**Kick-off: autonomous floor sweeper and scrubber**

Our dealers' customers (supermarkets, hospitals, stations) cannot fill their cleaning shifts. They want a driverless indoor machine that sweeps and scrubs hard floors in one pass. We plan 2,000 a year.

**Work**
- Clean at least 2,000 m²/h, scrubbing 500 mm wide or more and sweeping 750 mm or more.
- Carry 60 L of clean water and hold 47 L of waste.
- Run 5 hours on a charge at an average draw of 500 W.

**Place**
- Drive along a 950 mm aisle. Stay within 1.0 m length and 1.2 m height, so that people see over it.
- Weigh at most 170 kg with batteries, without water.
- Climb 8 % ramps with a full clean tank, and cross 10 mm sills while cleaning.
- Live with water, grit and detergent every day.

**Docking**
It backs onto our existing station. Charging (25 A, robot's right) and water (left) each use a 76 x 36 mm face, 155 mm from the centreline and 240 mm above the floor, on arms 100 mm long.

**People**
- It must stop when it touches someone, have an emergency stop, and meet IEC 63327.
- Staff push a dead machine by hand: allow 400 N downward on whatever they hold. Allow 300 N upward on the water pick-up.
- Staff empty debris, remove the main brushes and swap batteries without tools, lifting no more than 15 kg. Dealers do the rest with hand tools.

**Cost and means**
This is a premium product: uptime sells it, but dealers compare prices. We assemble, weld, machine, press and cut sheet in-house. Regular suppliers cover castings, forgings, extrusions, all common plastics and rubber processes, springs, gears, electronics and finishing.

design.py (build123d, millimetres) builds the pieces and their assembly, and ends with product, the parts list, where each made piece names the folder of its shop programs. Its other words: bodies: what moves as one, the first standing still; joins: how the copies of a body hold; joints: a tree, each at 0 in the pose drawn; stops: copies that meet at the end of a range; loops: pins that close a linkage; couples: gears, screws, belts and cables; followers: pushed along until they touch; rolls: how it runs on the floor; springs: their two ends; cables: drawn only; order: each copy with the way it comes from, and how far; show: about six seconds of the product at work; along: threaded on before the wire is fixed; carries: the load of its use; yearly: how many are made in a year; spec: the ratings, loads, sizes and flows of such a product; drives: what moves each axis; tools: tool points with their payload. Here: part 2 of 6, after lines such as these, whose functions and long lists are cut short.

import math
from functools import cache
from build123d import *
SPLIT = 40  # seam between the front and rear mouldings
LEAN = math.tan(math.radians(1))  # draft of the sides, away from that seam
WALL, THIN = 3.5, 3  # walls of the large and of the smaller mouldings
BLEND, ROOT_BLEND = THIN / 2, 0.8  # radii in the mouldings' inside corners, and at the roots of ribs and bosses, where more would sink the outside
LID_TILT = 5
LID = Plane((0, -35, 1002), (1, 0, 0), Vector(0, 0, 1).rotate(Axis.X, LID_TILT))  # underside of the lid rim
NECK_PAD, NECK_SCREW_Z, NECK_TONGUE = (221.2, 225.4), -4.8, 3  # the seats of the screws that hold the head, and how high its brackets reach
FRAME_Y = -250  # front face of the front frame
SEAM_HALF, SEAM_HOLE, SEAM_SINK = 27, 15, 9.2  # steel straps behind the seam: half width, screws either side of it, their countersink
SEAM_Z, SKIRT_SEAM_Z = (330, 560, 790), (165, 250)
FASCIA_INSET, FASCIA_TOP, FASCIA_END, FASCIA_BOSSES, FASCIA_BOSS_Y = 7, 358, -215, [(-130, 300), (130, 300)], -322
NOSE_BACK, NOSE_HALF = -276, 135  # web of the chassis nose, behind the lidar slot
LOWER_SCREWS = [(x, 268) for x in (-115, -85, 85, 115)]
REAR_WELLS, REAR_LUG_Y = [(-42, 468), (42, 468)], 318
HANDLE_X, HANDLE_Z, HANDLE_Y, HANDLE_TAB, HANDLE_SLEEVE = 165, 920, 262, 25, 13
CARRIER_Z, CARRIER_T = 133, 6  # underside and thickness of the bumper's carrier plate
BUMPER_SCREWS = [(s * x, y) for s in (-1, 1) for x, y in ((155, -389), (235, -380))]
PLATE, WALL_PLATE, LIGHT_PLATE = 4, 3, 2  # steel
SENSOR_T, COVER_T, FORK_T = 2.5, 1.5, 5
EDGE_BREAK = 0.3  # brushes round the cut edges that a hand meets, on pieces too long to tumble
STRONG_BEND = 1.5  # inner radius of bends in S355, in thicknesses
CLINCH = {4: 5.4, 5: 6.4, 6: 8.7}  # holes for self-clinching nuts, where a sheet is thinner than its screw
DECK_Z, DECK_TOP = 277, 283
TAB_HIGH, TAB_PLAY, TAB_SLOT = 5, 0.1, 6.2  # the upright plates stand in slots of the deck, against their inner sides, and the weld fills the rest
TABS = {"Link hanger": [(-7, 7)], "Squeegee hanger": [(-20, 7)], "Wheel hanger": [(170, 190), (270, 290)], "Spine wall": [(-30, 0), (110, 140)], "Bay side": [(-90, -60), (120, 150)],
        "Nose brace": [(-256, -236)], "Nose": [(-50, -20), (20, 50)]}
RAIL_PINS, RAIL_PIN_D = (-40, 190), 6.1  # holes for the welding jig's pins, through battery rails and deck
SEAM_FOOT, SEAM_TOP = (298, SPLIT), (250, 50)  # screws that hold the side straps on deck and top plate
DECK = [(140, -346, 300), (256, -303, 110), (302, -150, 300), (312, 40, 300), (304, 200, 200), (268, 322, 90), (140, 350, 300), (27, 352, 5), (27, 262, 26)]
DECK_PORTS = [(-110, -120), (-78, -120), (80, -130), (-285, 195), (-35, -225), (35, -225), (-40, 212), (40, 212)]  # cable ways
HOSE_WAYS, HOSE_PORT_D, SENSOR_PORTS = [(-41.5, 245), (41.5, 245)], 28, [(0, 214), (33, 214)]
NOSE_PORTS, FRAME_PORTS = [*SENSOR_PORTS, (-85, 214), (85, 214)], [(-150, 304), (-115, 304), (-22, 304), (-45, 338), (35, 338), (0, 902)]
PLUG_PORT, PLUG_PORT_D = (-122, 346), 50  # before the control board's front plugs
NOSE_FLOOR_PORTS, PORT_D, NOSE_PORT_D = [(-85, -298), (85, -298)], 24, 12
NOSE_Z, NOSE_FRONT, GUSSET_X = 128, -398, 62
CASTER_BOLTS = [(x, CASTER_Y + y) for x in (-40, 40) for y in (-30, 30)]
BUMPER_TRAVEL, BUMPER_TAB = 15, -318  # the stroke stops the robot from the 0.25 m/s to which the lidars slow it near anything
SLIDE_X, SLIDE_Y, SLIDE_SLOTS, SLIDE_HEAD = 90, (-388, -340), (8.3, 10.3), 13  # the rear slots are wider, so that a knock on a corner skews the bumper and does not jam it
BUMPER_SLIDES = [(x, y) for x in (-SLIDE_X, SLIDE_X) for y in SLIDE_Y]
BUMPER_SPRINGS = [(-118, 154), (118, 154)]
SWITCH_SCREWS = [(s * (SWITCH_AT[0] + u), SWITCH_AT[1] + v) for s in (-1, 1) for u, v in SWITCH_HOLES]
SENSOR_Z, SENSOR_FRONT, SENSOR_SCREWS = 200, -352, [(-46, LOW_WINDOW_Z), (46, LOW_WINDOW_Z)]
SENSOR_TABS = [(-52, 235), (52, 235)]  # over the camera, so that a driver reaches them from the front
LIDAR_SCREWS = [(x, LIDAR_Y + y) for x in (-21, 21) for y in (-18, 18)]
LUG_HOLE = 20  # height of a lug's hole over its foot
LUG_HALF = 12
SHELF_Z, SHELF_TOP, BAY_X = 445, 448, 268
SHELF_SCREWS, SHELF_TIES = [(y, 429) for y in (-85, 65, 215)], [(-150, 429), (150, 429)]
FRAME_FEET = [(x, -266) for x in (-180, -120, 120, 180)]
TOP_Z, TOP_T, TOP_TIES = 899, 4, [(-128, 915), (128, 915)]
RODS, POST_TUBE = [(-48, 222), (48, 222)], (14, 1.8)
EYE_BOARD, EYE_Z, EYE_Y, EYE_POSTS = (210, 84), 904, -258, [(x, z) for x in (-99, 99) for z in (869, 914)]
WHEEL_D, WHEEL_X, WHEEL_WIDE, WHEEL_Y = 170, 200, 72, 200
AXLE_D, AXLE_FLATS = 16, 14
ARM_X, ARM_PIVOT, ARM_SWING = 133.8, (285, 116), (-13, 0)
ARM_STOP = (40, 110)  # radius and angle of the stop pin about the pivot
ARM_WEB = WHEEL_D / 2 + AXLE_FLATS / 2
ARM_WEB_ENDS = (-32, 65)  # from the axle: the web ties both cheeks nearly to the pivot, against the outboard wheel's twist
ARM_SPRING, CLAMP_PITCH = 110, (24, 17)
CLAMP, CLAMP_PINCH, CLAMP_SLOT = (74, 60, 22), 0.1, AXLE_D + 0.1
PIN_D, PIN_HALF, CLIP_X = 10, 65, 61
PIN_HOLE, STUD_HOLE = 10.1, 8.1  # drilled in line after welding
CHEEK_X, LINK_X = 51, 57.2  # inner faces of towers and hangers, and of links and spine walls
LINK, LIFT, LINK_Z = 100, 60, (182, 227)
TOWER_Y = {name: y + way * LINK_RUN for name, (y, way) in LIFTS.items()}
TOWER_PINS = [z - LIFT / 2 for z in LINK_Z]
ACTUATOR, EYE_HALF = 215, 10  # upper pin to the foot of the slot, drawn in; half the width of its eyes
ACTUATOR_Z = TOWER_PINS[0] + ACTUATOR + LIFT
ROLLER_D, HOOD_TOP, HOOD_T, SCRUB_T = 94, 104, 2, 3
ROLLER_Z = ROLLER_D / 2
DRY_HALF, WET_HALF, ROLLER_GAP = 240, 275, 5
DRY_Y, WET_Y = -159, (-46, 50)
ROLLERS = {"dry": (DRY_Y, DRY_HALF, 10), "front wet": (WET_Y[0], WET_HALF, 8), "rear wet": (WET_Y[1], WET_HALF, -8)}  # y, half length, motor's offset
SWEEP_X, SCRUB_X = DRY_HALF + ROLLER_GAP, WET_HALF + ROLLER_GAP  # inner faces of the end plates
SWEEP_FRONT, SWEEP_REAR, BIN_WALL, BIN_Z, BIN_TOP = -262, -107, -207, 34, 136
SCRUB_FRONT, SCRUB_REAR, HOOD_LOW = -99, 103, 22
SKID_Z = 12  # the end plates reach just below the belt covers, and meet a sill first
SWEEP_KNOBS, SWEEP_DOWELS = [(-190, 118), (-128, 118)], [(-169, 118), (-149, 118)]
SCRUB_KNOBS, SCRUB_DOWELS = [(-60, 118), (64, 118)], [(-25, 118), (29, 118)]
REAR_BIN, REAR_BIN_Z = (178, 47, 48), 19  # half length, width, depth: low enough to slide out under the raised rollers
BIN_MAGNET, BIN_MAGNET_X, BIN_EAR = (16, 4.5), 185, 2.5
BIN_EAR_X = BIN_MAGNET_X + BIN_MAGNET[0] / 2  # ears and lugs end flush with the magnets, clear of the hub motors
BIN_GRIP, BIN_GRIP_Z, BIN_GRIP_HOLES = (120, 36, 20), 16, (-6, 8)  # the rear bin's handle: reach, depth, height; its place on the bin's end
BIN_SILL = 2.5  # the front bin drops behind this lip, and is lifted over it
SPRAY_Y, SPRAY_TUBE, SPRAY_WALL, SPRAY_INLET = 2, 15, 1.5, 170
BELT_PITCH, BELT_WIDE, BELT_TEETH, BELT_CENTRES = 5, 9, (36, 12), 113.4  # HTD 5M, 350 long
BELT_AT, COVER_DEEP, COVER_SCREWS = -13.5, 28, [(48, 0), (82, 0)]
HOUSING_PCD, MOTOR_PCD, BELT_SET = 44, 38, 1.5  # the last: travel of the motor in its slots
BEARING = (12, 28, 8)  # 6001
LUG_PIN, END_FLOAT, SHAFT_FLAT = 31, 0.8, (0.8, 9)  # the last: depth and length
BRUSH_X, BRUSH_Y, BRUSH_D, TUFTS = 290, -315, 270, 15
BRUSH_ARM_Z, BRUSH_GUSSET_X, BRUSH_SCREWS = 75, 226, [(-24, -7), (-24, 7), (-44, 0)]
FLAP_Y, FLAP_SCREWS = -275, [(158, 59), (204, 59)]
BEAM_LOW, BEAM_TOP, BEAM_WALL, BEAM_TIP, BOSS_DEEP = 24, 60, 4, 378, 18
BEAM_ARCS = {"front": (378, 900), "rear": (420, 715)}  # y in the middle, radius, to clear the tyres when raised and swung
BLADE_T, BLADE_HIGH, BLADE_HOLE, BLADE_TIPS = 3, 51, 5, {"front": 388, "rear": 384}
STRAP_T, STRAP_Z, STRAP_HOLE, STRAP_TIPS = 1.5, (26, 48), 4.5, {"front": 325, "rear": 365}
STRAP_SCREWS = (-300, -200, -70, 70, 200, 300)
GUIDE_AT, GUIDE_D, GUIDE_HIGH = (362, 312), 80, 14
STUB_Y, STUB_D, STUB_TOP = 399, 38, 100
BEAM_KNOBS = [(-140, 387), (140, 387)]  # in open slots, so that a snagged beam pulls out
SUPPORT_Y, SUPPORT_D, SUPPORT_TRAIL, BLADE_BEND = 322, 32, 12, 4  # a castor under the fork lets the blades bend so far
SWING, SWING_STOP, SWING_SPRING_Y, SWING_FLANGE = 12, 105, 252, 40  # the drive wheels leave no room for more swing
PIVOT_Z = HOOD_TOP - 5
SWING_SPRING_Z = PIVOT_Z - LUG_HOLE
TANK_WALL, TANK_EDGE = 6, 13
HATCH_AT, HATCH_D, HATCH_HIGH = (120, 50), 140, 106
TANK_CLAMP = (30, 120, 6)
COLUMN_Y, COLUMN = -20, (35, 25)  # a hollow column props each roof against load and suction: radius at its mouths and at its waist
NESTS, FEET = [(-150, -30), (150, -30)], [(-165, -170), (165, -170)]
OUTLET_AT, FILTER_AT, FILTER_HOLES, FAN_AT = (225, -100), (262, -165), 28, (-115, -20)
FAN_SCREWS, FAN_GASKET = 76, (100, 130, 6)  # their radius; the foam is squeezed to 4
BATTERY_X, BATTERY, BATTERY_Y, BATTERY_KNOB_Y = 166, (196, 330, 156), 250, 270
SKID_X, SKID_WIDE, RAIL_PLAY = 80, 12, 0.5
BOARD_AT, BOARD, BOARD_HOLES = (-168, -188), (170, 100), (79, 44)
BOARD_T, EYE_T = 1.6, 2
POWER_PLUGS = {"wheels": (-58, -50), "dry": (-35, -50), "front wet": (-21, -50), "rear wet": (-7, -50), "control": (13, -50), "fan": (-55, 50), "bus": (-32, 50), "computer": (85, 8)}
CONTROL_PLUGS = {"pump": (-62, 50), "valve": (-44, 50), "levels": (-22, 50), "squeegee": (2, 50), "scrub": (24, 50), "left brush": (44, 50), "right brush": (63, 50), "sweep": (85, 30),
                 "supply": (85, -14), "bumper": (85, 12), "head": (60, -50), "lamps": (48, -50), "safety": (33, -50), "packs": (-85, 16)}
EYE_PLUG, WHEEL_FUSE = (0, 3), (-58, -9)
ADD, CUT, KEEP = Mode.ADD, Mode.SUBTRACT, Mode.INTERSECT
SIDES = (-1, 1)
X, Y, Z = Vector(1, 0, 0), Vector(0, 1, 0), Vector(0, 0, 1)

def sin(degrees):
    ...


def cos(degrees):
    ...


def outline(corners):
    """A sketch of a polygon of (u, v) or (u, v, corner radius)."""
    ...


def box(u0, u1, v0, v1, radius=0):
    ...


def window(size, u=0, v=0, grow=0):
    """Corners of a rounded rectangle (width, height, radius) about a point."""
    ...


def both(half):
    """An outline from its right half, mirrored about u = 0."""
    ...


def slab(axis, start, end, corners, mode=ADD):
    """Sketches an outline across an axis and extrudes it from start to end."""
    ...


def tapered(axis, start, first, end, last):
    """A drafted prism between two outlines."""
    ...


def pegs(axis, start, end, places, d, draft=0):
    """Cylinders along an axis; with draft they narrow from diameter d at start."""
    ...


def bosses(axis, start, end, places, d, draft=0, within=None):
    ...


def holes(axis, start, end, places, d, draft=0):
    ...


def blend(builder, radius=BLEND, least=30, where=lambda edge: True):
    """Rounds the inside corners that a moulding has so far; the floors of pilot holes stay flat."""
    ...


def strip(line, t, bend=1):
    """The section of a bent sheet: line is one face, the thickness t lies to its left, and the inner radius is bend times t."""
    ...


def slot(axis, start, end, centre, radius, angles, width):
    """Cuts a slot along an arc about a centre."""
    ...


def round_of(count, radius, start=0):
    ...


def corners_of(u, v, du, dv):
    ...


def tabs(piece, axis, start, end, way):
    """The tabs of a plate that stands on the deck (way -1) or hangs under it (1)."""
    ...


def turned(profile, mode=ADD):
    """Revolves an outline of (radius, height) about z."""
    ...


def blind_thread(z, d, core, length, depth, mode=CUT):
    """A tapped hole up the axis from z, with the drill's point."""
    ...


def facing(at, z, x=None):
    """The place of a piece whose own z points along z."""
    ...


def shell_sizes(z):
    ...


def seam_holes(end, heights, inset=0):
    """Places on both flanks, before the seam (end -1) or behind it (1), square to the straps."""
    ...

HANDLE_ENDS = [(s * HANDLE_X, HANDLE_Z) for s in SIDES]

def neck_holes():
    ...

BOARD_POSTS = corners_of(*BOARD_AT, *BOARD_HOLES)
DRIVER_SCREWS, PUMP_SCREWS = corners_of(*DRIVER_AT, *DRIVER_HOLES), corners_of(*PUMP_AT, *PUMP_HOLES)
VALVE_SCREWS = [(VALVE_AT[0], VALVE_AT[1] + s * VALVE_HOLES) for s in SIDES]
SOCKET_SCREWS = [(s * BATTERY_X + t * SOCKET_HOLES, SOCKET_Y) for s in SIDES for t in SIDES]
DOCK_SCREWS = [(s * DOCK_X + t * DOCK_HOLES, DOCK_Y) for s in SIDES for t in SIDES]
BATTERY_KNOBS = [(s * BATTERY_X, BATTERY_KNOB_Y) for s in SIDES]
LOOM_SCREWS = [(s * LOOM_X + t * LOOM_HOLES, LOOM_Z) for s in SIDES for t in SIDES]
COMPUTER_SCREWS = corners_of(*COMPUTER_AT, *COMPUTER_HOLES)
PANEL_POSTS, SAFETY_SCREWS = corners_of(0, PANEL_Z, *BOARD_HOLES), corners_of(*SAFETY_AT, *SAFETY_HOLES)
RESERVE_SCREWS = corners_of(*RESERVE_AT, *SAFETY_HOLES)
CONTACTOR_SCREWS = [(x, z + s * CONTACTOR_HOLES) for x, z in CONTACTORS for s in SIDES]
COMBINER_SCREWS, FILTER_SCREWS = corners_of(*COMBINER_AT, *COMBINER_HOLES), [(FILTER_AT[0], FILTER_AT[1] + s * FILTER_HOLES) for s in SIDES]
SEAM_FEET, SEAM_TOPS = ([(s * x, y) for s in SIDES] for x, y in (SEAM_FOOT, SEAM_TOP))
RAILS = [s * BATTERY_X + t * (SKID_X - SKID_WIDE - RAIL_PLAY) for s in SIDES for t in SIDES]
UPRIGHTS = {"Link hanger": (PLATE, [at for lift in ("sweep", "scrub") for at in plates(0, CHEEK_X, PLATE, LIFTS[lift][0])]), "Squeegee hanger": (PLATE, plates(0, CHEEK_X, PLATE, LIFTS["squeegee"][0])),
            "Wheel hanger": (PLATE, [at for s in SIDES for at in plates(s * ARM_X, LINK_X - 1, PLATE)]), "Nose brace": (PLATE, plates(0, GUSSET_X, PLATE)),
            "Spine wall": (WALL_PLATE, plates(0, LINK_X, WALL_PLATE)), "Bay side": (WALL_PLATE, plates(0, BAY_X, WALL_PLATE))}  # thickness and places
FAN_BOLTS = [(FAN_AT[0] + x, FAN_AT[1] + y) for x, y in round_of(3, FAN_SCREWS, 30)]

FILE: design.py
def make_deck():
    with BuildPart() as deck:
        slab("z", DECK_Z, DECK_TOP, both([(0, -352, 2000), *DECK]))
        holes("z", DECK_Z, DECK_TOP, [(0, y) for y in TOWER_Y.values()], 44)
        for places, d in ((DECK_PORTS, PORT_D), (HOSE_WAYS, HOSE_PORT_D), ([FILTER_AT], 42), ([(x, y) for x in RAILS for y in RAIL_PINS], RAIL_PIN_D), (BOARD_POSTS, 3),
                          (DRIVER_SCREWS + PUMP_SCREWS + VALVE_SCREWS + FILTER_SCREWS + COMBINER_SCREWS, 4), (SOCKET_SCREWS + FRAME_FEET + SEAM_FEET, 5), (DOCK_SCREWS, 5.5), (BATTERY_KNOBS, 6)):
            holes("z", DECK_Z, DECK_TOP, places, d)
        for piece, (t, places) in UPRIGHTS.items():
            for k, (x, y, _) in enumerate(at.position for at in places):
                x0 = x if k % 2 else x + t - TAB_SLOT
                for y0, y1 in TABS[piece]:
                    slab("z", DECK_Z, DECK_TOP, box(x0, x0 + TAB_SLOT, y + y0 - TAB_PLAY, y + y1 + TAB_PLAY), CUT)
        for x0, x1 in TABS["Nose"]:
            slab("z", DECK_Z, DECK_TOP, box(x0 - TAB_PLAY, x1 + TAB_PLAY, NOSE_BACK, NOSE_BACK + TAB_SLOT), CUT)
    return deck.part


def make_nose():
    """Carries the caster, the bumper and the low sensors."""
    with BuildPart() as nose:
        slab("x", -NOSE_HALF, NOSE_HALF, strip([(NOSE_FRONT, NOSE_Z), (NOSE_BACK + PLATE, NOSE_Z), (NOSE_BACK + PLATE, DECK_Z)], PLATE))
        tabs("Nose", "y", NOSE_BACK, NOSE_BACK + PLATE, 1)
        holes("z", NOSE_Z, NOSE_Z + PLATE, CASTER_BOLTS, 9)
        for x, y in BUMPER_SLIDES:
            with BuildSketch(Plane.XY.offset(NOSE_Z)):
                with Locations((x, y + BUMPER_TRAVEL / 2)):
                    SlotOverall(BUMPER_TRAVEL + 8.1, SLIDE_SLOTS[SLIDE_Y.index(y)], rotation=90)
            extrude(amount=PLATE, mode=CUT)
        holes("z", NOSE_Z, NOSE_Z + PLATE, SWITCH_SCREWS, 3)
        holes("z", NOSE_Z, NOSE_Z + PLATE, NOSE_FLOOR_PORTS, NOSE_PORT_D)
        holes("y", NOSE_BACK, NOSE_BACK + PLATE, LOWER_SCREWS, CLINCH[5])
        holes("y", NOSE_BACK, NOSE_BACK + PLATE, BUMPER_SPRINGS + SENSOR_TABS, 4)
        holes("y", NOSE_BACK, NOSE_BACK + PLATE, NOSE_PORTS, NOSE_PORT_D)
    return nose.part


def make_nose_gusset():
    low = NOSE_Z + PLATE
    with BuildPart() as gusset:
        slab("x", 0, PLATE, [(-372, low), (NOSE_BACK - 6, low), (NOSE_BACK, low + 6), (NOSE_BACK, 234), (-296, 234, 6), (-372, low + 12, 6)])
    return gusset.part


def make_nose_brace():
    """Takes the caster's moment from the back of the nose into the deck."""
    back = NOSE_BACK + PLATE
    with BuildPart() as brace:
        slab("x", 0, PLATE, [(back, 202), (back + 6, 202), (back + 60, DECK_Z - 6), (back + 60, DECK_Z), (back + 6, DECK_Z), (back, DECK_Z - 6)])
        tabs("Nose brace", "x", 0, PLATE, 1)
    return brace.part


def make_battery_rail():
    """Guides a pack by its skids onto the socket."""
    half = SKID_WIDE / 2
    with BuildPart() as rail:
        slab("z", 0, WALL_PLATE, both([(half, -70), (half, BATTERY_Y - 30), (2, BATTERY_Y - 5)]))
        holes("z", 0, WALL_PLATE, [(0, y) for y in RAIL_PINS], RAIL_PIN_D)
    return rail.part


def make_sensor_bracket():
    t = SENSOR_T
    with BuildPart() as bracket:
        slab("x", -61, 61, strip([(SENSOR_FRONT, 230), (SENSOR_FRONT, SENSOR_Z - t), (NOSE_BACK, SENSOR_Z - t), (NOSE_BACK, 241)], t))
        slab("x", -43, 43, box(NOSE_BACK - 2 * t - 1, NOSE_BACK, SENSOR_Z - t, 245), CUT)  # way for the cables
        holes("y", SENSOR_FRONT, SENSOR_FRONT + t, SENSOR_SCREWS, CLINCH[4])
        holes("y", NOSE_BACK - t, NOSE_BACK, SENSOR_TABS, 4.5)
        holes("z", SENSOR_Z - t, SENSOR_Z, LIDAR_SCREWS, 3.4)
    return bracket.part


def make_bumper_carrier():
    t, root, inner = CARRIER_T, BUMPER_TAB - 2 * CARRIER_T, GUSSET_X + PLATE + 3
    with BuildPart() as carrier:
        slab("z", CARRIER_Z, CARRIER_Z + t, both([(100, -412, 300), (170, -408, 200), (250, -392, 10), (250, -356, 10), (136, -356, 8), (136, root), (inner, root), (inner, -390, 6),
                                                  (58, -390, 3), (46, -403, 6), (34, -403, 6), (22, -390, 6)]))  # notched for the caster's nuts
        for x0, x1 in ((-136, -inner), (inner, 136)):  # tabs that take the springs
            slab("x", x0, x1, strip([(root - 5, CARRIER_Z), (BUMPER_TAB, CARRIER_Z), (BUMPER_TAB, 168)], t))
        holes("z", CARRIER_Z, CARRIER_Z + t, BUMPER_SLIDES, 6)
        holes("z", CARRIER_Z, CARRIER_Z + t, BUMPER_SCREWS, 4.5)
        holes("y", BUMPER_TAB - t, BUMPER_TAB, BUMPER_SPRINGS, 4)
    return carrier.part


def make_lug():
    """An angle for a nut, a magnet or a pin; its foot lies on z = 0 and points to -y."""
    with BuildPart() as lug:
        slab("x", -LUG_HALF, LUG_HALF, strip([(-22, 0), (0, 0), (0, LUG_HOLE + 9)], WALL_PLATE))
        holes("y", -WALL_PLATE, 0, [(0, LUG_HOLE)], CLINCH[5])
    return lug.part


def make_fascia_bracket():
    with BuildPart() as bracket:
        slab("x", -142, 142, strip([(FASCIA_BOSS_Y, 310), (FASCIA_BOSS_Y, DECK_TOP), (FASCIA_BOSS_Y + 17, DECK_TOP)], LIGHT_PLATE))
        holes("y", FASCIA_BOSS_Y, FASCIA_BOSS_Y + LIGHT_PLATE, FASCIA_BOSSES, 4.5)
    return bracket.part


def make_spine_wall():
    """Stiffens the deck, divides the battery bays and carries the actuators."""
    with BuildPart() as wall:
        slab("x", 0, WALL_PLATE, box(-236, 290, DECK_TOP, SHELF_Z))
        tabs("Spine wall", "x", 0, WALL_PLATE, -1)
        for y0, y1 in ((-218, -60), (60, 150)):
            slab("x", 0, WALL_PLATE, box(y0, y1, DECK_TOP + 9, SHELF_Z - 50, 10), CUT)
        holes("x", 0, WALL_PLATE, [(y, ACTUATOR_Z) for y in TOWER_Y.values()], PIN_HOLE)
    return wall.part


def make_bay_side():
    with BuildPart() as side:
        slab("x", 0, WALL_PLATE, box(-105, 235, DECK_TOP, SHELF_Z - 3))
        tabs("Bay side", "x", 0, WALL_PLATE, -1)
        for y0, y1 in ((-70, 50), (80, 200)):
            slab("x", 0, WALL_PLATE, box(y0, y1, DECK_TOP + 35, SHELF_Z - 45, 20), CUT)
        holes("x", 0, WALL_PLATE, SHELF_SCREWS, CLINCH[5])
    return side.part


def make_shelf():
    t, front, side, low = SHELF_TOP - SHELF_Z, FRAME_Y + 3, BAY_X + 3, SHELF_Z - 25
    with BuildPart() as shelf:
        slab("z", SHELF_Z, SHELF_TOP, both([(215, front + 2 * t), (side - t, -185, 30), (side - t, 250, 30), (205, REAR_LUG_Y + 2, 40)]))
        slab("y", -105, 235, strip([(-side, low), (-side, SHELF_Z), (side, SHELF_Z), (side, low)], t))
        slab("x", -190, 190, strip([(front + t, low), (front + t, SHELF_Z), (front + 20, SHELF_Z)], t))
        slab("z", SHELF_Z, SHELF_TOP, both([(24, 220, 23), (24, REAR_LUG_Y + 5)]), CUT)  # for the suction hose
        holes("x", -side - t, side + t, SHELF_SCREWS, 5.5)
        holes("y", front, front + t, SHELF_TIES, CLINCH[5])
        holes("z", SHELF_Z, SHELF_TOP, [*RODS, (0, COLUMN_Y)], CLINCH[6])
        holes("z", SHELF_Z, SHELF_TOP, FEET, 72)
        holes("z", SHELF_Z, SHELF_TOP, [OUTLET_AT], 50)
        holes("z", SHELF_Z, SHELF_TOP, HOSE_WAYS, HOSE_PORT_D)
    return shelf.part


def on_neck(end, z):
    """A point (y, z) in line with the front or rear seat inside the visor's neck."""
    return tuple(LID.from_local_coords((0, end * NECK_PAD[0], z)))[1:]


def make_front_frame():
    t, (top_y, top_z) = WALL_PLATE, on_neck(-1, NECK_TONGUE)
    knee = top_z - (FRAME_Y - top_y) * cos(LID_TILT) / sin(LID_TILT)
    with BuildPart() as frame:
        slab("x", -250, 250, strip([(FRAME_Y - 28, DECK_TOP), (FRAME_Y + t, DECK_TOP), (FRAME_Y + t, knee + t * math.tan(math.radians(LID_TILT / 2))), (top_y + t * cos(LID_TILT), top_z + t * sin(LID_TILT))], t))
        slab("y", -300, -240, both([(200, DECK_TOP), (200, DECK_TOP + 14), (247, 345, 10), (247, 420, 20), (203, 790, 20), (150, 880, 30), (150, 940, 10), (62, 955, 10), (62, 1000)]), KEEP)
        for z0, z1 in ((625, 715), (735, 835)):
            for x0, x1 in ((-140, -20), (20, 140)):
                slab("y", FRAME_Y, FRAME_Y + t, box(x0, x1, z0, z1, 20), CUT)
        holes("y", FRAME_Y, FRAME_Y + t, FRAME_PORTS, PORT_D)
        holes("y", FRAME_Y, FRAME_Y + t, [PLUG_PORT], PLUG_PORT_D)
        holes("y", FRAME_Y, FRAME_Y + t, CONTACTOR_SCREWS, CLINCH[4])
        holes("y", FRAME_Y, FRAME_Y + t, SHELF_TIES + TOP_TIES, 5.5)
        holes("y", FRAME_Y, FRAME_Y + t, EYE_POSTS + LOOM_SCREWS + PANEL_POSTS + SAFETY_SCREWS + RESERVE_SCREWS, 3)
        holes("z", DECK_TOP, DECK_TOP + t, FRAME_FEET, 5.5)
        with Locations(*[LID.location * at for at in neck_holes()[:2]]):
            Cylinder(CLINCH[4] / 2, 20, mode=CUT)
    return frame.part


def make_top_plate():
    top, front, root = TOP_Z + TOP_T, FRAME_Y + 3, HANDLE_Y - 2 * TOP_T - 1
    with BuildPart() as plate:
        slab("z", TOP_Z, top, both([(165, front + 2 * TOP_T + 1, 20), (228, -170, 60), (228, 10, 12), (260, 32, 6), (260, 68, 6), (228, 90, 12), (228, 190, 60), (HANDLE_X + HANDLE_TAB + 8, root, 5)]))
        slab("x", -140, 140, strip([(front, TOP_Z + 26), (front, TOP_Z), (front + 20, TOP_Z)], TOP_T))
        for s in SIDES:
            slab("x", s * HANDLE_X - HANDLE_TAB, s * HANDLE_X + HANDLE_TAB, strip([(root - 10, TOP_Z), (HANDLE_Y, TOP_Z), (HANDLE_Y, HANDLE_Z + 12)], TOP_T))
        slab("x", -70, 70, box(front - 1, front + 14, TOP_Z - 1, TOP_Z + 30), CUT)  # way for the loom
        holes("y", front, front + TOP_T, TOP_TIES, CLINCH[5])
        holes("y", front, front + TOP_T, EYE_POSTS[1::2], 4.5)
        holes("y", HANDLE_Y - TOP_T, HANDLE_Y, HANDLE_ENDS, 9)
        holes("z", TOP_Z, top, [FAN_AT], FAN_GASKET[1] + 10)  # the fan rides on the tank
        holes("z", TOP_Z, top, FAN_BOLTS, 28)
        holes("z", TOP_Z, top, [HATCH_AT], HATCH_D + 30)
        slab("z", TOP_Z, top, window(TANK_CLAMP, 0, COLUMN_Y, 4), CUT)
        holes("z", TOP_Z, top, RODS, 6.6)
        holes("z", TOP_Z, top, SEAM_TOPS, 5)
        holes("z", TOP_Z, top, COMPUTER_SCREWS, 3)
    return plate.part


def make_plate_post():
    """Sets the top plate's height, whatever that of the tanks."""
    return coil(*POST_TUBE, TOP_Z - SHELF_TOP)


def make_tank_clamp():
    """Lies across the waste tank's column, and is drawn down by the rod through both tanks."""
    with BuildPart() as clamp:
        slab("z", 0, PLATE, window(TANK_CLAMP))
        holes("z", 0, PLATE, [(0, 0)], 6.6)
    return clamp.part


def behind_seam(z, inset):
    return shell_sizes(z)[0] - inset - LEAN * SEAM_HALF - 0.03, z


def seam_threads(heights, inset):
    with Locations(*[at for end in SIDES for at in seam_holes(end, heights, inset)[len(heights):]]):
        Cylinder(2, 20, mode=CUT)


def make_left_strap():
    """Backs the seam of the shells, which are both screwed to it, and props the top plate."""
    top = TOP_Z + TOP_T + PLATE
    with BuildPart() as strap:
        slab("y", SPLIT - SEAM_HALF, SPLIT + SEAM_HALF, strip([(SEAM_FOOT[0] - 9, DECK_TOP), behind_seam(DECK_TOP, WALL), behind_seam(top, WALL), (SEAM_TOP[0] - 9, top)], PLATE))
        slab("x", 200, 330, [(0, 815), (SEAM_TOP[1] - 15, 850), (SEAM_TOP[1] - 15, top), (0, top)], CUT)  # clears the pod's screws and lead
        seam_threads(SEAM_Z, 0)
        holes("z", DECK_TOP, DECK_TOP + PLATE, [SEAM_FOOT], 5.5)
        holes("z", top - PLATE, top, [SEAM_TOP], 5.5)
    return strap.part


def make_right_strap():
    with BuildPart() as strap:
        add(make_left_strap())
        mirror(about=Plane.YZ, mode=Mode.REPLACE)
    return strap.part


def make_skirt_strap():
    """Backs the seam of lower cover and rear skirt."""
    with BuildPart() as strap:
        slab("y", SPLIT - SEAM_HALF, SPLIT + SEAM_HALF, strip([behind_seam(SKIRT_SEAM_Z[0] - 15, 1 + THIN), behind_seam(DECK_Z, 1 + THIN), (SEAM_FOOT[0] - 9, DECK_Z)], PLATE))
        seam_threads(SKIRT_SEAM_Z, 1)
        holes("z", DECK_Z - PLATE, DECK_Z, [SEAM_FOOT], RAIL_PIN_D)
    return strap.part


def make_head_bracket():
    foot, (top_y, top_z) = TOP_Z + TOP_T, on_neck(1, NECK_TONGUE)
    heel = top_y + (top_z - foot) * sin(LID_TILT) / cos(LID_TILT)
    with BuildPart() as bracket:
        slab("x", -30, 30, strip([(heel - 35, foot), (heel, foot), (top_y, top_z)], WALL_PLATE))
        slab("y", 100, 250, both([(30, foot), (30, foot + 25, 5), (7, top_z - 30, 5), (7, top_z + 5)]), KEEP)
        with Locations(LID.location * neck_holes()[2]):
            Cylinder(CLINCH[4] / 2, 20, mode=CUT)
    return bracket.part


HANDLE_D, HANDLE_REACH, HANDLE_BEND, HANDLE_THREAD, HANDLE_DRILL = 16, 82, 35, 18, 24


def make_handle():
    with BuildPart() as handle:
        with BuildLine():
            FilletPolyline((-HANDLE_X, 0), (-HANDLE_X, HANDLE_REACH), (HANDLE_X, HANDLE_REACH), (HANDLE_X, 0), radius=HANDLE_BEND)
        with BuildSketch(Plane.XZ):
            with Locations((-HANDLE_X, 0)):
                Circle(HANDLE_D / 2)
        sweep()
        socket = blind_thread(0, 8, 6.8, HANDLE_THREAD, HANDLE_DRILL, Mode.PRIVATE)
        add([facing((s * HANDLE_X, 0, 0), Y) * socket for s in SIDES], mode=CUT)
    return handle.part


def make_board_cover():
    w, d = BOARD[0] / 2 + 3, BOARD[1] / 2 + 5
    with BuildPart() as cover:
        slab("x", -w, w, strip([(-d, -14), (-d, 0), (d, 0), (d, -14)], COVER_T))
        holes("z", 0, COVER_T, corners_of(0, 0, *BOARD_HOLES), 3.4)
    return cover.part


MINI_FIT_PEGS, MEGA_FIT_PEGS, MEGA_FIT_PEG = (6.3, 6.6), (11.4, 8.6), (0, 8.6)  # Molex 5569 and 76825: half their pitch, and how far behind the mouth


def board(size, places, plugs=(), t=BOARD_T):
    with BuildPart() as bare:
        slab("z", 0, t, window((*size, 3)))
        holes("z", 0, t, places, 3.2)
        for (x, y), (half, back) in plugs:
            holes("z", 0, t, {(x - back, y + s * half) if x == size[0] / 2 else (x + s * half, y - math.copysign(back, y)) for s in SIDES}, 3)
    return bare.part


def make_power_board():
    pegged = {**dict.fromkeys(POWER_PLUGS, MEGA_FIT_PEG), "control": MINI_FIT_PEGS, "wheels": MEGA_FIT_PEGS}
    with BuildPart() as bare:
        add(board(BOARD, corners_of(0, 0, *BOARD_HOLES), [(POWER_PLUGS[name], pair) for name, pair in pegged.items()]))
        holes("z", 0, BOARD_T, [WHEEL_FUSE], 2.4)
    return bare.part


def make_control_board():
    return board(BOARD, corners_of(0, 0, *BOARD_HOLES), [(CONTROL_PLUGS["supply"], MINI_FIT_PEGS)])


def make_eye_board():
    return board(EYE_BOARD, [(x, z - EYE_Z) for x, z in EYE_POSTS], t=EYE_T)


# ---------------------------------------------------------------- wheel suspension
ARM_AXLE = (WHEEL_Y - ARM_PIVOT[0], ARM_WEB - ARM_PIVOT[1])  # the axle's seat, from the pivot
ARM_HALF = LINK_X - 3
STOP_PIN = (ARM_PIVOT[0] + ARM_STOP[0] * cos(ARM_STOP[1]), ARM_PIVOT[1] + ARM_STOP[0] * sin(ARM_STOP[1]))
SEAT_Z = ARM_WEB + PLATE + ARM_SPRING

def make_wheel_hanger():
    with BuildPart() as hanger:
        slab("x", 0, PLATE, [(160, DECK_Z), (160, 176, 10), (235, 150, 30), (268, 101, 10), (300, 101, 14), (300, DECK_Z)])
        slab("x", 0, PLATE, box(234, 282, 185, DECK_Z - 20, 16), CUT)
        tabs("Wheel hanger", "x", 0, PLATE, 1)
        holes("x", 0, PLATE, [(TOWER_Y["squeegee"], TOWER_PINS[1])], 18)  # lets a screw of the squeegee's lift through
        holes("x", 0, PLATE, [ARM_PIVOT, STOP_PIN], PIN_HOLE)
    return hanger.part


def make_spring_seat():
    with BuildPart() as seat:
        slab("z", 0, PLATE, box(-LINK_X + 1, LINK_X - 1, -28, 28))
        holes("z", 0, PLATE, [(0, 0)], 4)
    return seat.part


def make_wheel_arm():
    y, low = ARM_AXLE
    front, rear = (y + end for end in ARM_WEB_ENDS)
    with BuildPart() as arm:
        slab("y", front, 14, strip([(-ARM_HALF, 56), (-ARM_HALF, low), (ARM_HALF, low), (ARM_HALF, 56)], PLATE, STRONG_BEND))
        slab("x", -60, 60, [(front, low), (rear, low), (rear, low + 11, 2), (14, low + 11, 13), (14, 20, 20), (2, 54, 10), (-34, 50, 10), (-60, 8, 20), (front, 2, 6)], KEEP)
        holes("x", -60, 60, [(0, 0)], 12)
        slot("x", -60, 60, (0, 0), ARM_STOP[0], (ARM_STOP[1] - ARM_SWING[1] + 0.3, ARM_STOP[1] - ARM_SWING[0] - 0.3), PIN_D + 0.4)
        holes("z", low, low + PLATE, corners_of(0, y, *CLAMP_PITCH), 9)
        holes("z", low, low + PLATE, [(0, y)], 4)
    return arm.part


def make_axle_clamp():
    """Its slot sets the axle square, and is a little shallower than the axle's flats, so that the screws pinch them."""
    long, wide, high = CLAMP
    with BuildPart() as clamp:
        slab("z", -high, 0, window((long, wide, 0)))
        slab("z", CLAMP_PINCH - AXLE_FLATS, 0, window((long, CLAMP_SLOT, 0)), CUT)
        holes("z", -high, 0, corners_of(0, 0, *CLAMP_PITCH), 8)
    return clamp.part


def coil(outer, wire, fitted):
    with BuildPart() as spring:
        turned(box(outer / 2 - wire, outer / 2, 0, fitted))
    return spring.part


SPRINGS = {"wheel": (44, 6, ARM_SPRING), "bumper": (12, 1.2, NOSE_BACK - BUMPER_TAB), "swing": (13, 1.2, SWING_FLANGE - 1.5)}  # outside, wire, fitted length
SPRING_COILS = {"wheel": (10, 152), "bumper": (12, 54), "swing": (13, 56)}  # active coils, free length


def make_wheel_spring():
    return coil(*SPRINGS["wheel"])


def make_bumper_spring():
    return coil(*SPRINGS["bumper"])


def make_swing_spring():
    return coil(*SPRINGS["swing"])


# ---------------------------------------------------------------- the three lifts
PIN_CHAMFER, CLIP_GROOVE = 0.6, (8, 1.05)  # groove for DIN 6799 8


def make_pivot_pin():
    with BuildPart() as pin:
        Cylinder(PIN_D / 2, 2 * PIN_HALF)  # bar drawn hard (+C800), h9
        chamfer(pin.edges().filter_by(GeomType.CIRCLE), PIN_CHAMFER)
        for s in SIDES:
            turned(box(CLIP_GROOVE[0] / 2, PIN_D, *sorted((s * CLIP_X, s * (CLIP_X + CLIP_GROOVE[1])))), CUT)
    return pin.part


def link_hanger(piece, back):
    with BuildPart() as hanger:
        slab("x", 0, PLATE, [(-back, DECK_Z), (-13, LINK_Z[0] - 12, 12), (13, LINK_Z[0] - 12, 12), (13, DECK_Z)])
        tabs(piece, "x", 0, PLATE, 1)
        holes("x", 0, PLATE, [(0, z) for z in LINK_Z], PIN_HOLE)
    return hanger.part


def make_link_hanger():
    return link_hanger("Link hanger", 13)


def make_squeegee_hanger():
    """Wider at its root, for the twist of a snagged beam."""
    return link_hanger("Squeegee hanger", 30)


def make_lift_link():
    half = LINK_X + WALL_PLATE
    with BuildPart() as link:
        slab("y", -11, LINK + 11, strip([(half, -11), (half, 19), (-half, 19), (-half, -11)], WALL_PLATE))
        slab("x", -half, half, [(-11, -11, 10), (LINK + 11, -11, 10), (LINK + 11, 11, 10), (LINK - 25, 11, 1.5), (LINK - 25, 19), (25, 19), (25, 11, 1.5), (-11, 11, 10)], KEEP)
        holes("x", -half, half, [(0, 0), (LINK, 0)], 12)
    return link.part


TOWER_BAR, TOWER_HIGH = 25, TOWER_PINS[1] - HOOD_TOP + 12


def make_lift_tower():
    half = CHEEK_X + PLATE
    with BuildPart() as tower:
        slab("y", -TOWER_BAR / 2, TOWER_BAR / 2, strip([(-half, TOWER_HIGH), (-half, 0), (half, 0), (half, TOWER_HIGH)], PLATE))
        for z, d in zip(TOWER_PINS, (PIN_HOLE, STUD_HOLE)):  # the upper link turns on two shoulder screws, and the rod passes between them
            holes("x", -half, half, [(0, z - HOOD_TOP)], d)
    return tower.part


SPACER_TUBE, SPACERS = (14, 1.8), {"rod": CHEEK_X - EYE_HALF - 0.4, "head": LINK_X - EYE_HALF - 0.4}


def make_rod_spacer():
    return coil(*SPACER_TUBE, SPACERS["rod"])


def make_head_spacer():
    return coil(*SPACER_TUBE, SPACERS["head"])


# ---------------------------------------------------------------- sweep and scrub modules
def motor_at(roller):
    y, _, offset = ROLLERS[roller]
    return y + offset, ROLLER_Z + math.sqrt(BELT_CENTRES**2 - offset**2)


def drive_place(roller):
    """On the inner face of the drive plate: z runs along the roller, x points to its motor."""
    y, half, offset = ROLLERS[roller]
    return facing((-half - ROLLER_GAP, y, ROLLER_Z), X, (0, offset, motor_at(roller)[1] - ROLLER_Z))


HOUSING_SCREWS = round_of(3, HOUSING_PCD / 2, 60)
MOTOR_SCREWS = [(BELT_CENTRES + u, v) for u, v in round_of(4, MOTOR_PCD / 2)]


def drive_plate(corners, half, rollers):
    with BuildPart() as plate:
        slab("x", -half - PLATE, -half, corners)
        for places, d in (([(0, 0)], 24), (HOUSING_SCREWS, 4.5), (COVER_SCREWS, 4)):
            add([drive_place(roller) * peg for roller in rollers for peg in pegs("z", -PLATE, 0, places, d)], mode=CUT)
        for places, d in (([(BELT_CENTRES, 0)], 25.5), (MOTOR_SCREWS, 4.5)):  # slots, to tension the belt
            with BuildSketch(*[Plane(drive_place(roller)) for roller in rollers]):
                with Locations(*places):
                    SlotOverall(d + BELT_SET, d)
            extrude(amount=-PLATE, mode=CUT)
    return plate.part


def end_frame(corners, half, rollers, knobs, dowels, plugs=()):
    with BuildPart() as frame:
        slab("x", half, half + PLATE, corners)
        holes("x", half, half + PLATE, [(y, ROLLER_Z) for y in rollers], ROLLER_D + 4)
        holes("x", half, half + PLATE, knobs, CLINCH[6])
        holes("x", half, half + PLATE, dowels, 5)
        for at in plugs:
            holes("x", half, half + PLATE, [at], 8)
    return frame.part


def idler_plate(corners, half, rollers, knobs, dowels, plugs=()):
    inner, outer = half + PLATE, half + 2 * PLATE
    with BuildPart() as plate:
        slab("x", inner, outer, corners)
        holes("x", inner, outer, [(y, ROLLER_Z) for y in rollers] + knobs, 6.6)
        holes("x", inner, outer, dowels, 5.3)
        for at in plugs:
            holes("x", inner, outer, [at], 17)
    return plate.part


SWEEP_FOOT = [(SWEEP_FRONT, BIN_TOP, 4), (SWEEP_FRONT, BIN_Z, 4), (BIN_WALL, BIN_Z, 10), (DRY_Y - 15, SKID_Z, 20), (SWEEP_REAR, SKID_Z, 12)]
SCRUB_FOOT = [(SCRUB_FRONT, SKID_Z, 20), (SCRUB_REAR, SKID_Z, 20)]
SPRAY_END = (SPRAY_Y, HOOD_TOP - SCRUB_T - SPRAY_TUBE / 2)  # a plug there opens the bar for flushing and rodding


def make_sweep_hood():
    with BuildPart() as hood:
        slab("x", -SWEEP_X, SWEEP_X, strip([(SWEEP_REAR, HOOD_LOW), (SWEEP_REAR, HOOD_TOP), (BIN_WALL, HOOD_TOP), (BIN_WALL, BIN_TOP - HOOD_T)], HOOD_T))
    return hood.part


def make_bin_housing():
    with BuildPart() as housing:
        slab("x", -SWEEP_X, SWEEP_X, strip([(BIN_WALL, BIN_TOP), (SWEEP_FRONT, BIN_TOP), (SWEEP_FRONT, BIN_Z), (SWEEP_FRONT + 38, BIN_Z)], HOOD_T))
    return housing.part


def make_sweep_drive_plate():
    y, z = motor_at("dry")
    return drive_plate([*SWEEP_FOOT, (SWEEP_REAR, 135, 30), (y + 30, z + 31, 28), (y - 30, z + 31, 28), (y - 46, BIN_TOP, 15)], SWEEP_X, ["dry"])


def make_sweep_end_frame():
    return end_frame([(BIN_WALL - 2, BIN_TOP), (BIN_WALL - 2, 80, 2), (SWEEP_REAR, 80, 2), (SWEEP_REAR, BIN_TOP - 4, 6)], SWEEP_X, [DRY_Y], SWEEP_KNOBS, SWEEP_DOWELS)


def make_sweep_idler_plate():
    sill = BIN_Z + HOOD_T + BIN_SILL  # the bin's mouth stays open
    mouth = [(BIN_WALL - 1, BIN_TOP - 4, 4), (BIN_WALL - 1, sill, 1), (SWEEP_FRONT + 10, sill, 3), (SWEEP_FRONT + 10, sill - 10, 3), (BIN_WALL + 5, sill - 10, 10)]
    return idler_plate([*mouth, *SWEEP_FOOT[3:], (SWEEP_REAR, BIN_TOP - 4, 6)], SWEEP_X, [DRY_Y], SWEEP_KNOBS, SWEEP_DOWELS)


def make_scrub_hood(brushed=True):
    with BuildPart() as hood:
        slab("x", -SCRUB_X, SCRUB_X, strip([(SCRUB_REAR, HOOD_LOW), (SCRUB_REAR, HOOD_TOP), (SCRUB_FRONT, HOOD_TOP), (SCRUB_FRONT, HOOD_LOW)], SCRUB_T))
        slab("y", SCRUB_REAR - SCRUB_T, SCRUB_REAR, box(-140, 140, 0, REAR_BIN_Z + REAR_BIN[2], 8), CUT)  # debris flies through here into the rear bin
        holes("z", HOOD_TOP - SCRUB_T, HOOD_TOP, [(SPRAY_INLET, SPRAY_Y)], 13)
        if brushed:
            fillet(hood.edges().filter_by(Axis.X).group_by(Axis.Z)[0], EDGE_BREAK)
    return hood.part


def make_scrub_drive_plate():
    (y0, z), (y1, _) = motor_at("front wet"), motor_at("rear wet")
    lobes = [(SCRUB_REAR, 120, 20), (y1 + 30, z + 31, 26), (y1 - 26, z + 31, 20), (SPRAY_Y + 5, z - 4, 4), (SPRAY_Y - 5, z - 4, 4), (y0 + 26, z + 31, 20), (y0 - 30, z + 31, 26), (SCRUB_FRONT, 120, 20)]
    return drive_plate(SCRUB_FOOT + lobes, SCRUB_X, ["front wet", "rear wet"])


def make_scrub_end_frame():
    return end_frame(box(SCRUB_FRONT, SCRUB_REAR, 80, 132, 2), SCRUB_X, WET_Y, SCRUB_KNOBS, SCRUB_DOWELS, [SPRAY_END])


def make_scrub_idler_plate():
    return idler_plate([*SCRUB_FOOT, (SCRUB_REAR, 132, 6), (SCRUB_FRONT, 132, 6)], SCRUB_X, WET_Y, SCRUB_KNOBS, SCRUB_DOWELS, [SPRAY_END])


SPRAY_JETS = [(x, 0) for x in range(-240, 241, 60)]


def make_spray_bar():
    half = SPRAY_TUBE / 2
    with BuildPart() as bar:
        slab("x", -SCRUB_X, SCRUB_X, window((SPRAY_TUBE, SPRAY_TUBE, 2)))
        slab("x", -SCRUB_X, SCRUB_X, window((SPRAY_TUBE, SPRAY_TUBE, 2), grow=-SPRAY_WALL), CUT)
        holes("z", -half, 0, SPRAY_JETS, 1.2)
        holes("z", 0, half, [(SPRAY_INLET, 0)], 5)
    return bar.part


BEARINGS_DEEP = 2 * BEARING[2]
HOUSING_OUTSIDE = [(26.5, 0), (27, 0.5), (27, 6.5), (26.5, 7), (17, 7), (17, 19.5), (16.5, 20)]
HOUSING_BORE = [(14.5, 0), (14, 0.5), (14, BEARINGS_DEEP), (11, BEARINGS_DEEP), (11, 20)]  # two 6001 bearings and a 16 x 22 seal
SHAFT_PROFILE = [(0, -28), (5.4, -28), (6, -27.4), (6, BEARINGS_DEEP), (8, BEARINGS_DEEP), (8, 38), (7, 39), (0, 39)]
SHAFT_GROOVE = (11.5, -1.1, 0)  # for DIN 471 12
STUB_PROFILE = [(0, 0), (7.6, 0), (8, 0.4), (8, 13), (5.98, 13), (5.98, 21.4), (5, 23), (0, 23)]
STUB_THREAD, STUB_DRILL = 10, 14.5


def make_bearing_housing():
    with BuildPart() as housing:
        turned(HOUSING_OUTSIDE + HOUSING_BORE[::-1])
        holes("z", 0, 7, HOUSING_SCREWS, 4)
    return housing.part


def make_drive_shaft():
    with BuildPart() as shaft:
        turned(SHAFT_PROFILE)
        turned(box(SHAFT_GROOVE[0] / 2, 8, *SHAFT_GROOVE[1:]), CUT)
        holes("x", -9, 9, [(0, LUG_PIN)], 5)
        slab("z", SHAFT_PROFILE[0][1], SHAFT_PROFILE[0][1] + SHAFT_FLAT[1], box(-8, 8, BEARING[0] / 2 - SHAFT_FLAT[0], 8), CUT)  # for the pulley's set screw
    return shaft.part


def make_idler_stub():
    with BuildPart() as stub:
        turned(STUB_PROFILE)
        blind_thread(0, 6, 5, STUB_THREAD, STUB_DRILL)
    return stub.part


def oval(large, small):
    """A sketch round two circles, on the roller's and on the motor's axis."""
    turn = math.degrees(math.acos((large - small) / BELT_CENTRES))
    with BuildSketch() as sketch:
        with BuildLine():
            near, far = CenterArc((0, 0), large, turn, 360 - 2 * turn), CenterArc((BELT_CENTRES, 0), small, -turn, 2 * turn)
            Line(near @ 1, far @ 0)
            Line(far @ 1, near @ 0)
        make_face()
    return sketch.face()


def cover_form(inset, past=0):
    """The belt cover as a solid, from the drive plate at z = 0."""
    with BuildPart() as form:
        loft([Pos(0, 0, z) * oval(34.5 - less, 27 - less) for z, less in ((-past, inset), (COVER_DEEP - inset, inset + 0.5))], ruled=True)
        fillet(form.faces().sort_by(Axis.Z)[-1].edges(), 3 - inset)
    return form.part


def make_belt_cover():
    with BuildPart() as cover:
        add(cover_form(0))
        add(cover_form(2, 1), mode=CUT)
        bosses("z", 0, COVER_DEEP - 1, COVER_SCREWS, 13, -1)
        blend(cover, ROOT_BLEND)
        holes("z", 2, COVER_DEEP, COVER_SCREWS, 9, -1)
        blend(cover, 0.6)  # beside the screws' heads
        holes("z", 0, 2, COVER_SCREWS, 4.5)
    return cover.part


FRONT_BIN = (SWEEP_X - 1, BIN_WALL - SWEEP_FRONT - 2 * HOOD_T - 3, BIN_TOP - BIN_Z - 2 * HOOD_T - 4)  # half length, width, depth
BIN_T, BIN_PULL = 1.8, 44
FRONT_MOUTH = both([(FRONT_BIN[0] - 14, 48, 6), (FRONT_BIN[0] - 10, FRONT_BIN[2] + 1)])  # the rollers throw debris over these lips
REAR_MOUTH = both([(136, 26, 6), (140, REAR_BIN[2] + 1)])


def bin_form(size, inset, high):
    half, wide, deep = size
    low, top = (window((2 * half, wide, 5), grow=LEAN * (z - deep) - inset) for z in (inset, high))
    return tapered("z", inset, low, high, top)


def make_front_bin():  # 2 L
    half, wide, deep = FRONT_BIN
    with BuildPart() as tray:
        add(bin_form(FRONT_BIN, 0, deep))
        slab("z", deep - BIN_EAR, deep, box(half - 10, half + BIN_PULL, -19, 19, 8))  # a pull, with a finger hole
        add(bin_form(FRONT_BIN, BIN_T, deep + 1), mode=CUT)
        holes("z", deep - BIN_EAR, deep, [(half + BIN_PULL - 19, 0)], 24)
        slab("y", 0, wide, FRONT_MOUTH, CUT)
    return tray.part


BIN_END = facing((REAR_BIN[0] - LEAN * (REAR_BIN[2] - BIN_GRIP_Z), 0, BIN_GRIP_Z), (1, 0, -LEAN), Y)  # on the rear bin's end wall; its y points up


def make_rear_bin(drilled=True):
    half, wide, deep = REAR_BIN
    with BuildPart() as tray:
        add(bin_form(REAR_BIN, 0, deep))
        slab("z", deep - BIN_EAR, deep, window((2 * BIN_EAR_X, wide - 11, 10)))  # ears for the magnets
        add(bin_form(REAR_BIN, BIN_T, deep + 1), mode=CUT)
        holes("z", deep - BIN_EAR, deep, [(s * BIN_MAGNET_X, LUG_HOLE - wide / 2) for s in SIDES], 4.5)
        slab("y", -wide, 0, REAR_MOUTH, CUT)
        holes("z", 0, BIN_T, [(x, 0) for x in range(-150, 151, 20) if abs(x) > 10], 2.5)  # let the water out
        if drilled:
            add([BIN_END * peg for peg in pegs("z", -4, 1, [(u, 0) for u in BIN_GRIP_HOLES], 4.5)], mode=CUT)
    return tray.part


def make_bin_handle():
    """Reaches out before the tyre to the robot's side, from where the rear bin is pulled off its magnets and drawn out under the raised rollers."""
    (reach, deep, high), front = BIN_GRIP, 1 - REAR_BIN[1] / 2
    with BuildPart() as handle:
        slab("y", -high / 2, high / 2, strip([(front + deep, reach), (front, reach), (front, 0), (front + deep, 0)], SENSOR_T))
        holes("z", 0, SENSOR_T, [(u, 0) for u in BIN_GRIP_HOLES], 4.5)
    return handle.part


def make_left_brush_arm():
    t, front = WALL_PLATE, BRUSH_Y - 21
    low, top = BRUSH_ARM_Z, BRUSH_ARM_Z + t
    with BuildPart() as arm:
        slab("z", low, top, [(143, FLAP_Y - t), (143, -300, 10), (200, front + 2 * t), (BRUSH_X + 16, front + 2 * t, 12), (BRUSH_X + 16, -290, 12), (SWEEP_X, SWEEP_FRONT), (224, SWEEP_FRONT), (224, FLAP_Y - t, 2)])
        slab("x", 200, BRUSH_X + 2, strip([(front + 15, top), (front, top), (front, low - 14)], t))
        slab("x", 143, 220, strip([(FLAP_Y + t, 47), (FLAP_Y + t, top), (FLAP_Y - 12, top)], t))
        slab("y", front, front + t, [(200, low - 14), (200, low - 9), (BRUSH_X + 2, low - 14)], CUT)
        holes("z", low, top, [(BRUSH_X, BRUSH_Y)], 12)
        holes("z", low, top, [(BRUSH_X + x, BRUSH_Y + y) for x, y in BRUSH_SCREWS], 4.5)
        holes("y", FLAP_Y, FLAP_Y + t, FLAP_SCREWS, CLINCH[5])
    return arm.part


def make_right_brush_arm():
    with BuildPart() as arm:
        add(make_left_brush_arm())
        mirror(about=Plane.YZ, mode=Mode.REPLACE)
    return arm.part


def make_arm_gusset():
    low = BRUSH_ARM_Z + WALL_PLATE
    with BuildPart() as gusset:
        slab("x", 0, WALL_PLATE, [(SWEEP_FRONT, low), (SWEEP_FRONT, BIN_TOP - 6), (SWEEP_FRONT - 5, BIN_TOP - 6), (SWEEP_FRONT - 31, low + 5), (SWEEP_FRONT - 31, low)])
    return gusset.part


FLAP_X, FLAP_Z = (FLAP_SCREWS[0][0] + FLAP_SCREWS[1][0]) / 2, FLAP_SCREWS[0][1]
FLAP_T, FLAP_OUTLINE, FLAP_HOLES = 3, both([(22, -30, 3), (37, -12, 3), (37, 9, 3)]), [(x - FLAP_X, 0) for x, _ in FLAP_SCREWS]


def make_debris_flap():
    with BuildPart() as flap:
        slab("z", 0, FLAP_T, FLAP_OUTLINE)
        holes("z", 0, FLAP_T, FLAP_HOLES, 5.5)
    return flap.part


# ---------------------------------------------------------------- squeegee
def arc_centre(face):
    y, radius = BEAM_ARCS[face]
    return y - radius


def arc_out(face):
    """1 where leaving the beam through this face makes the radius grow, else -1."""
    return 1 if face == "rear" else -1


def arc_angle(face, x):
    return math.degrees(math.asin(x / BEAM_ARCS[face][1]))


def on_arc(face, x, out, z):
    """A place at out from one of the beam's faces, its z pointing away from the beam."""
    way = Y.rotate(Axis.Z, -arc_angle(face, x))
    return facing(Vector(0, arc_centre(face), z) + way * (BEAM_ARCS[face][1] + arc_out(face) * out), way * arc_out(face), Z)


def beam_form(inset, low, draft=0.01, corner=3):
    """The crescent between the two arcs, drafted towards its top."""
    def shape(z):
        less = inset + draft * (z - BEAM_LOW)
        with BuildSketch(Plane.XY.offset(z)) as crescent:
            Rectangle(2 * (BEAM_TIP - less), 2 * BEAM_ARCS["rear"][0] + 10)
            for face, mode in (("rear", KEEP), ("front", CUT)):
                with Locations((0, arc_centre(face))):
                    Circle(BEAM_ARCS[face][1] - arc_out(face) * less, mode=mode)
            fillet(crescent.vertices(), corner)
        return crescent.sketch.face().outer_wire()

    return Solid.make_loft([shape(low), shape(BEAM_TOP - inset)], ruled=True)


GUIDES = [(s * GUIDE_AT[0], GUIDE_AT[1]) for s in SIDES]


def strap_places(face, out):
    return [on_arc(face, x, out, sum(STRAP_Z) / 2) for x in STRAP_SCREWS]


def make_squeegee_beam(drilled=True):
    with BuildPart() as beam:
        add(beam_form(0, BEAM_LOW))
        add(beam_form(BEAM_WALL, BEAM_LOW - 1, 0.025, 1.5), mode=CUT)
        bosses("z", BEAM_TOP - BOSS_DEEP, BEAM_TOP - 1, BEAM_KNOBS + GUIDES, 14, -1)
        bosses("z", BEAM_TOP - 1, STUB_TOP, [(0, STUB_Y)], STUB_D + 1, 1)
        holes("z", BEAM_TOP - BEAM_WALL - 1, STUB_TOP, [(0, STUB_Y)], STUB_D - 6.5, 1)
        for x in (-300, -260, -215, -200, 200, 215, 260, 300):  # ribs on its top
            add(on_arc("rear", x, -5, BEAM_TOP) * tapered("x", -1, box(-2, 2, -20, 0), 3, box(-1.5, 1.5, -19, -1)))
        holes("z", BEAM_TOP - BOSS_DEEP, BEAM_TOP, BEAM_KNOBS + GUIDES, *((8, 0) if drilled else (6.4, 1)))
        if drilled:
            with Locations(*strap_places("front", -2), *strap_places("rear", -2)):
                Cylinder(2, 7, mode=CUT)
    return beam.part


NOTCHES, NOTCH = (-330, -250, -160, -55, 55, 160, 250, 330), (6, 8)


def arc_band(face, out, t, z0, z1, tip, hole, notches=(), edge=0):
    """A strip that lies round one of the beam's faces."""
    radius, half = BEAM_ARCS[face][1], arc_angle(face, tip)
    section = box(*sorted((radius + arc_out(face) * out, radius + arc_out(face) * (out + t))), z0, z1, edge)
    with BuildPart() as band:
        revolve(Location((0, arc_centre(face), 0), (0, 0, 90 - half)) * (Plane.XZ * outline(section)), Axis((0, arc_centre(face), 0), Z), 2 * half)
        with Locations(*strap_places(face, out)):
            Cylinder(hole / 2, 4 * t, mode=CUT)
        for x in notches:  # let the water in
            add(on_arc(face, x, out, 0) * Solid.make_box(2 * NOTCH[1], NOTCH[0], 4 * t, Plane((-NOTCH[1], -NOTCH[0] / 2, -2 * t))), mode=CUT)
    return band.part


def make_front_blade():
    return arc_band("front", 0, BLADE_T, 0, BLADE_HIGH, BLADE_TIPS["front"], BLADE_HOLE, NOTCHES)


def make_rear_blade():
    return arc_band("rear", 0, BLADE_T, 0, BLADE_HIGH, BLADE_TIPS["rear"], BLADE_HOLE)


def make_front_strap():
    return arc_band("front", BLADE_T, STRAP_T, *STRAP_Z, STRAP_TIPS["front"], STRAP_HOLE, edge=EDGE_BREAK)


def make_rear_strap():
    return arc_band("rear", BLADE_T, STRAP_T, *STRAP_Z, STRAP_TIPS["rear"], STRAP_HOLE, edge=EDGE_BREAK)


PIVOT_Y = TOWER_Y["squeegee"]
FORK_NOSE, FORK_RAKE, PIVOT_FRONT = 20, 15, 18  # the rear bin rises close before the post: radius of the fork's nose about it, rake of the nose's flanks, reach of the pivot plate


def make_squeegee_bracket(brushed=True):
    top, side, root = BEAM_TOP + FORK_T, SWING_FLANGE + FORK_T, SWING_FLANGE - STRONG_BEND * FORK_T
    nose = [(u, PIVOT_Y - (FORK_NOSE - u * sin(FORK_RAKE)) / cos(FORK_RAKE), radius) for u, radius in ((0, FORK_NOSE), (root, 2))]
    with BuildPart() as bracket:
        slab("z", BEAM_TOP, top, both([*nose, (root, 302, 25), (90, 352, 30), (160, 360, 12), (160, 402, 8), (24, 416, 4), (24, STUB_Y - 24, 23)]))
        slab("z", BEAM_TOP, top, both([(16, 340, 6), (46, 360, 4)]), CUT)  # between the fork's two arms
        for x, y in BEAM_KNOBS:
            slab("z", BEAM_TOP, top, [(x - 4.5, 420), (x - 4.5, y - 4.5, 4.4), (x + 4.5, y - 4.5, 4.4), (x + 4.5, 420)], CUT)
        if brushed:
            fillet(bracket.faces().filter_by(Axis.Z).edges(), EDGE_BREAK)
        slab("y", PIVOT_Y - 10, 290, strip([(-side, 93), (-side, BEAM_TOP), (side, BEAM_TOP), (side, 93)], FORK_T, STRONG_BEND))
        holes("z", BEAM_TOP, top, [(0, PIVOT_Y)], 30.3)
        holes("z", BEAM_TOP, top, [(0, SUPPORT_Y)], 8)
        holes("x", -side, side, [(SWING_SPRING_Y, SWING_SPRING_Z)], 5)
    return bracket.part


def make_pivot_plate():
    """Its tail hangs between the fork's flanges, and ends the swing."""
    t, tail = HOOD_TOP - PIVOT_Z, (SWING_FLANGE - SWING_STOP * sin(SWING)) / cos(SWING) - 0.05
    with BuildPart() as plate:
        slab("z", PIVOT_Z, HOOD_TOP, both([(48, -PIVOT_FRONT, 6), (48, 20, 6), (30, 45, 20), (30, SWING_SPRING_Y - PIVOT_Y + 16, 6)]))
        slab("x", -tail, tail, strip([(SWING_STOP, 75), (SWING_STOP, HOOD_TOP), (SWING_STOP - 25, HOOD_TOP)], t))
        holes("z", PIVOT_Z, HOOD_TOP, [(0, 0)], 16.3)
    return plate.part


HUB_TOP, POST_FOOT = 95, BEAM_TOP - 1.7
HUB_OUTSIDE = [(14.5, BEAM_TOP), (15, BEAM_TOP + 0.5), (15, BEAM_TOP + FORK_T), (19, BEAM_TOP + FORK_T), (19, HUB_TOP - 0.5), (18.5, HUB_TOP)]
HUB_BORE, POST_THREAD, POST_DRILL = 23, 16, 22
POST_PROFILE = [(0, POST_FOOT), (9.2, POST_FOOT), (9.97, POST_FOOT + 0.8), (9.97, HUB_TOP + 1.7), (15.5, HUB_TOP + 1.7), (15.5, PIVOT_Z), (8, PIVOT_Z), (8, HOOD_TOP - 1), (7.5, HOOD_TOP - 0.5), (0, HOOD_TOP - 0.5)]


def make_swing_hub():
    with BuildPart() as hub:
        turned([*HUB_OUTSIDE, (HUB_BORE / 2, HUB_TOP), (HUB_BORE / 2, BEAM_TOP)])
    return hub.part


def make_swing_post():
    with BuildPart() as post:
        turned(POST_PROFILE)
        blind_thread(POST_FOOT, 8, 6.8, POST_THREAD, POST_DRILL)
    return post.part


# ---------------------------------------------------------------- tanks
def mound(radius, high, inset):
    """A round pad with sloping, blended sides on the plane z = 0, less inset all over."""
    shift, skirt = inset * math.tan(math.radians(22.5)), radius + high + 14
    with BuildPart() as pad:
        turned([(0, -8), (skirt, -8), (skirt, -inset), (radius + high - shift, -inset, 8 + inset), (radius - shift, high - inset, 8 - inset), (0, high - inset)])
    return pad.part


def column(high, inset):
    """The way through a tank, from two cores that meet at its waist."""
    (mouth, waist), edge = COLUMN, TANK_EDGE - inset
    rim, skirt = mouth + inset * (1 - 2 * (mouth - waist) / high), mouth + TANK_EDGE + 1
    return Pos(0, COLUMN_Y, 0) * turned([(0, -8), (skirt, -8), (skirt, inset), (rim, inset, edge), (waist + inset, high / 2, 60 - inset), (rim, high - inset, edge),
                                         (skirt, high - inset), (skirt, high + 8), (0, high + 8)], Mode.PRIVATE)
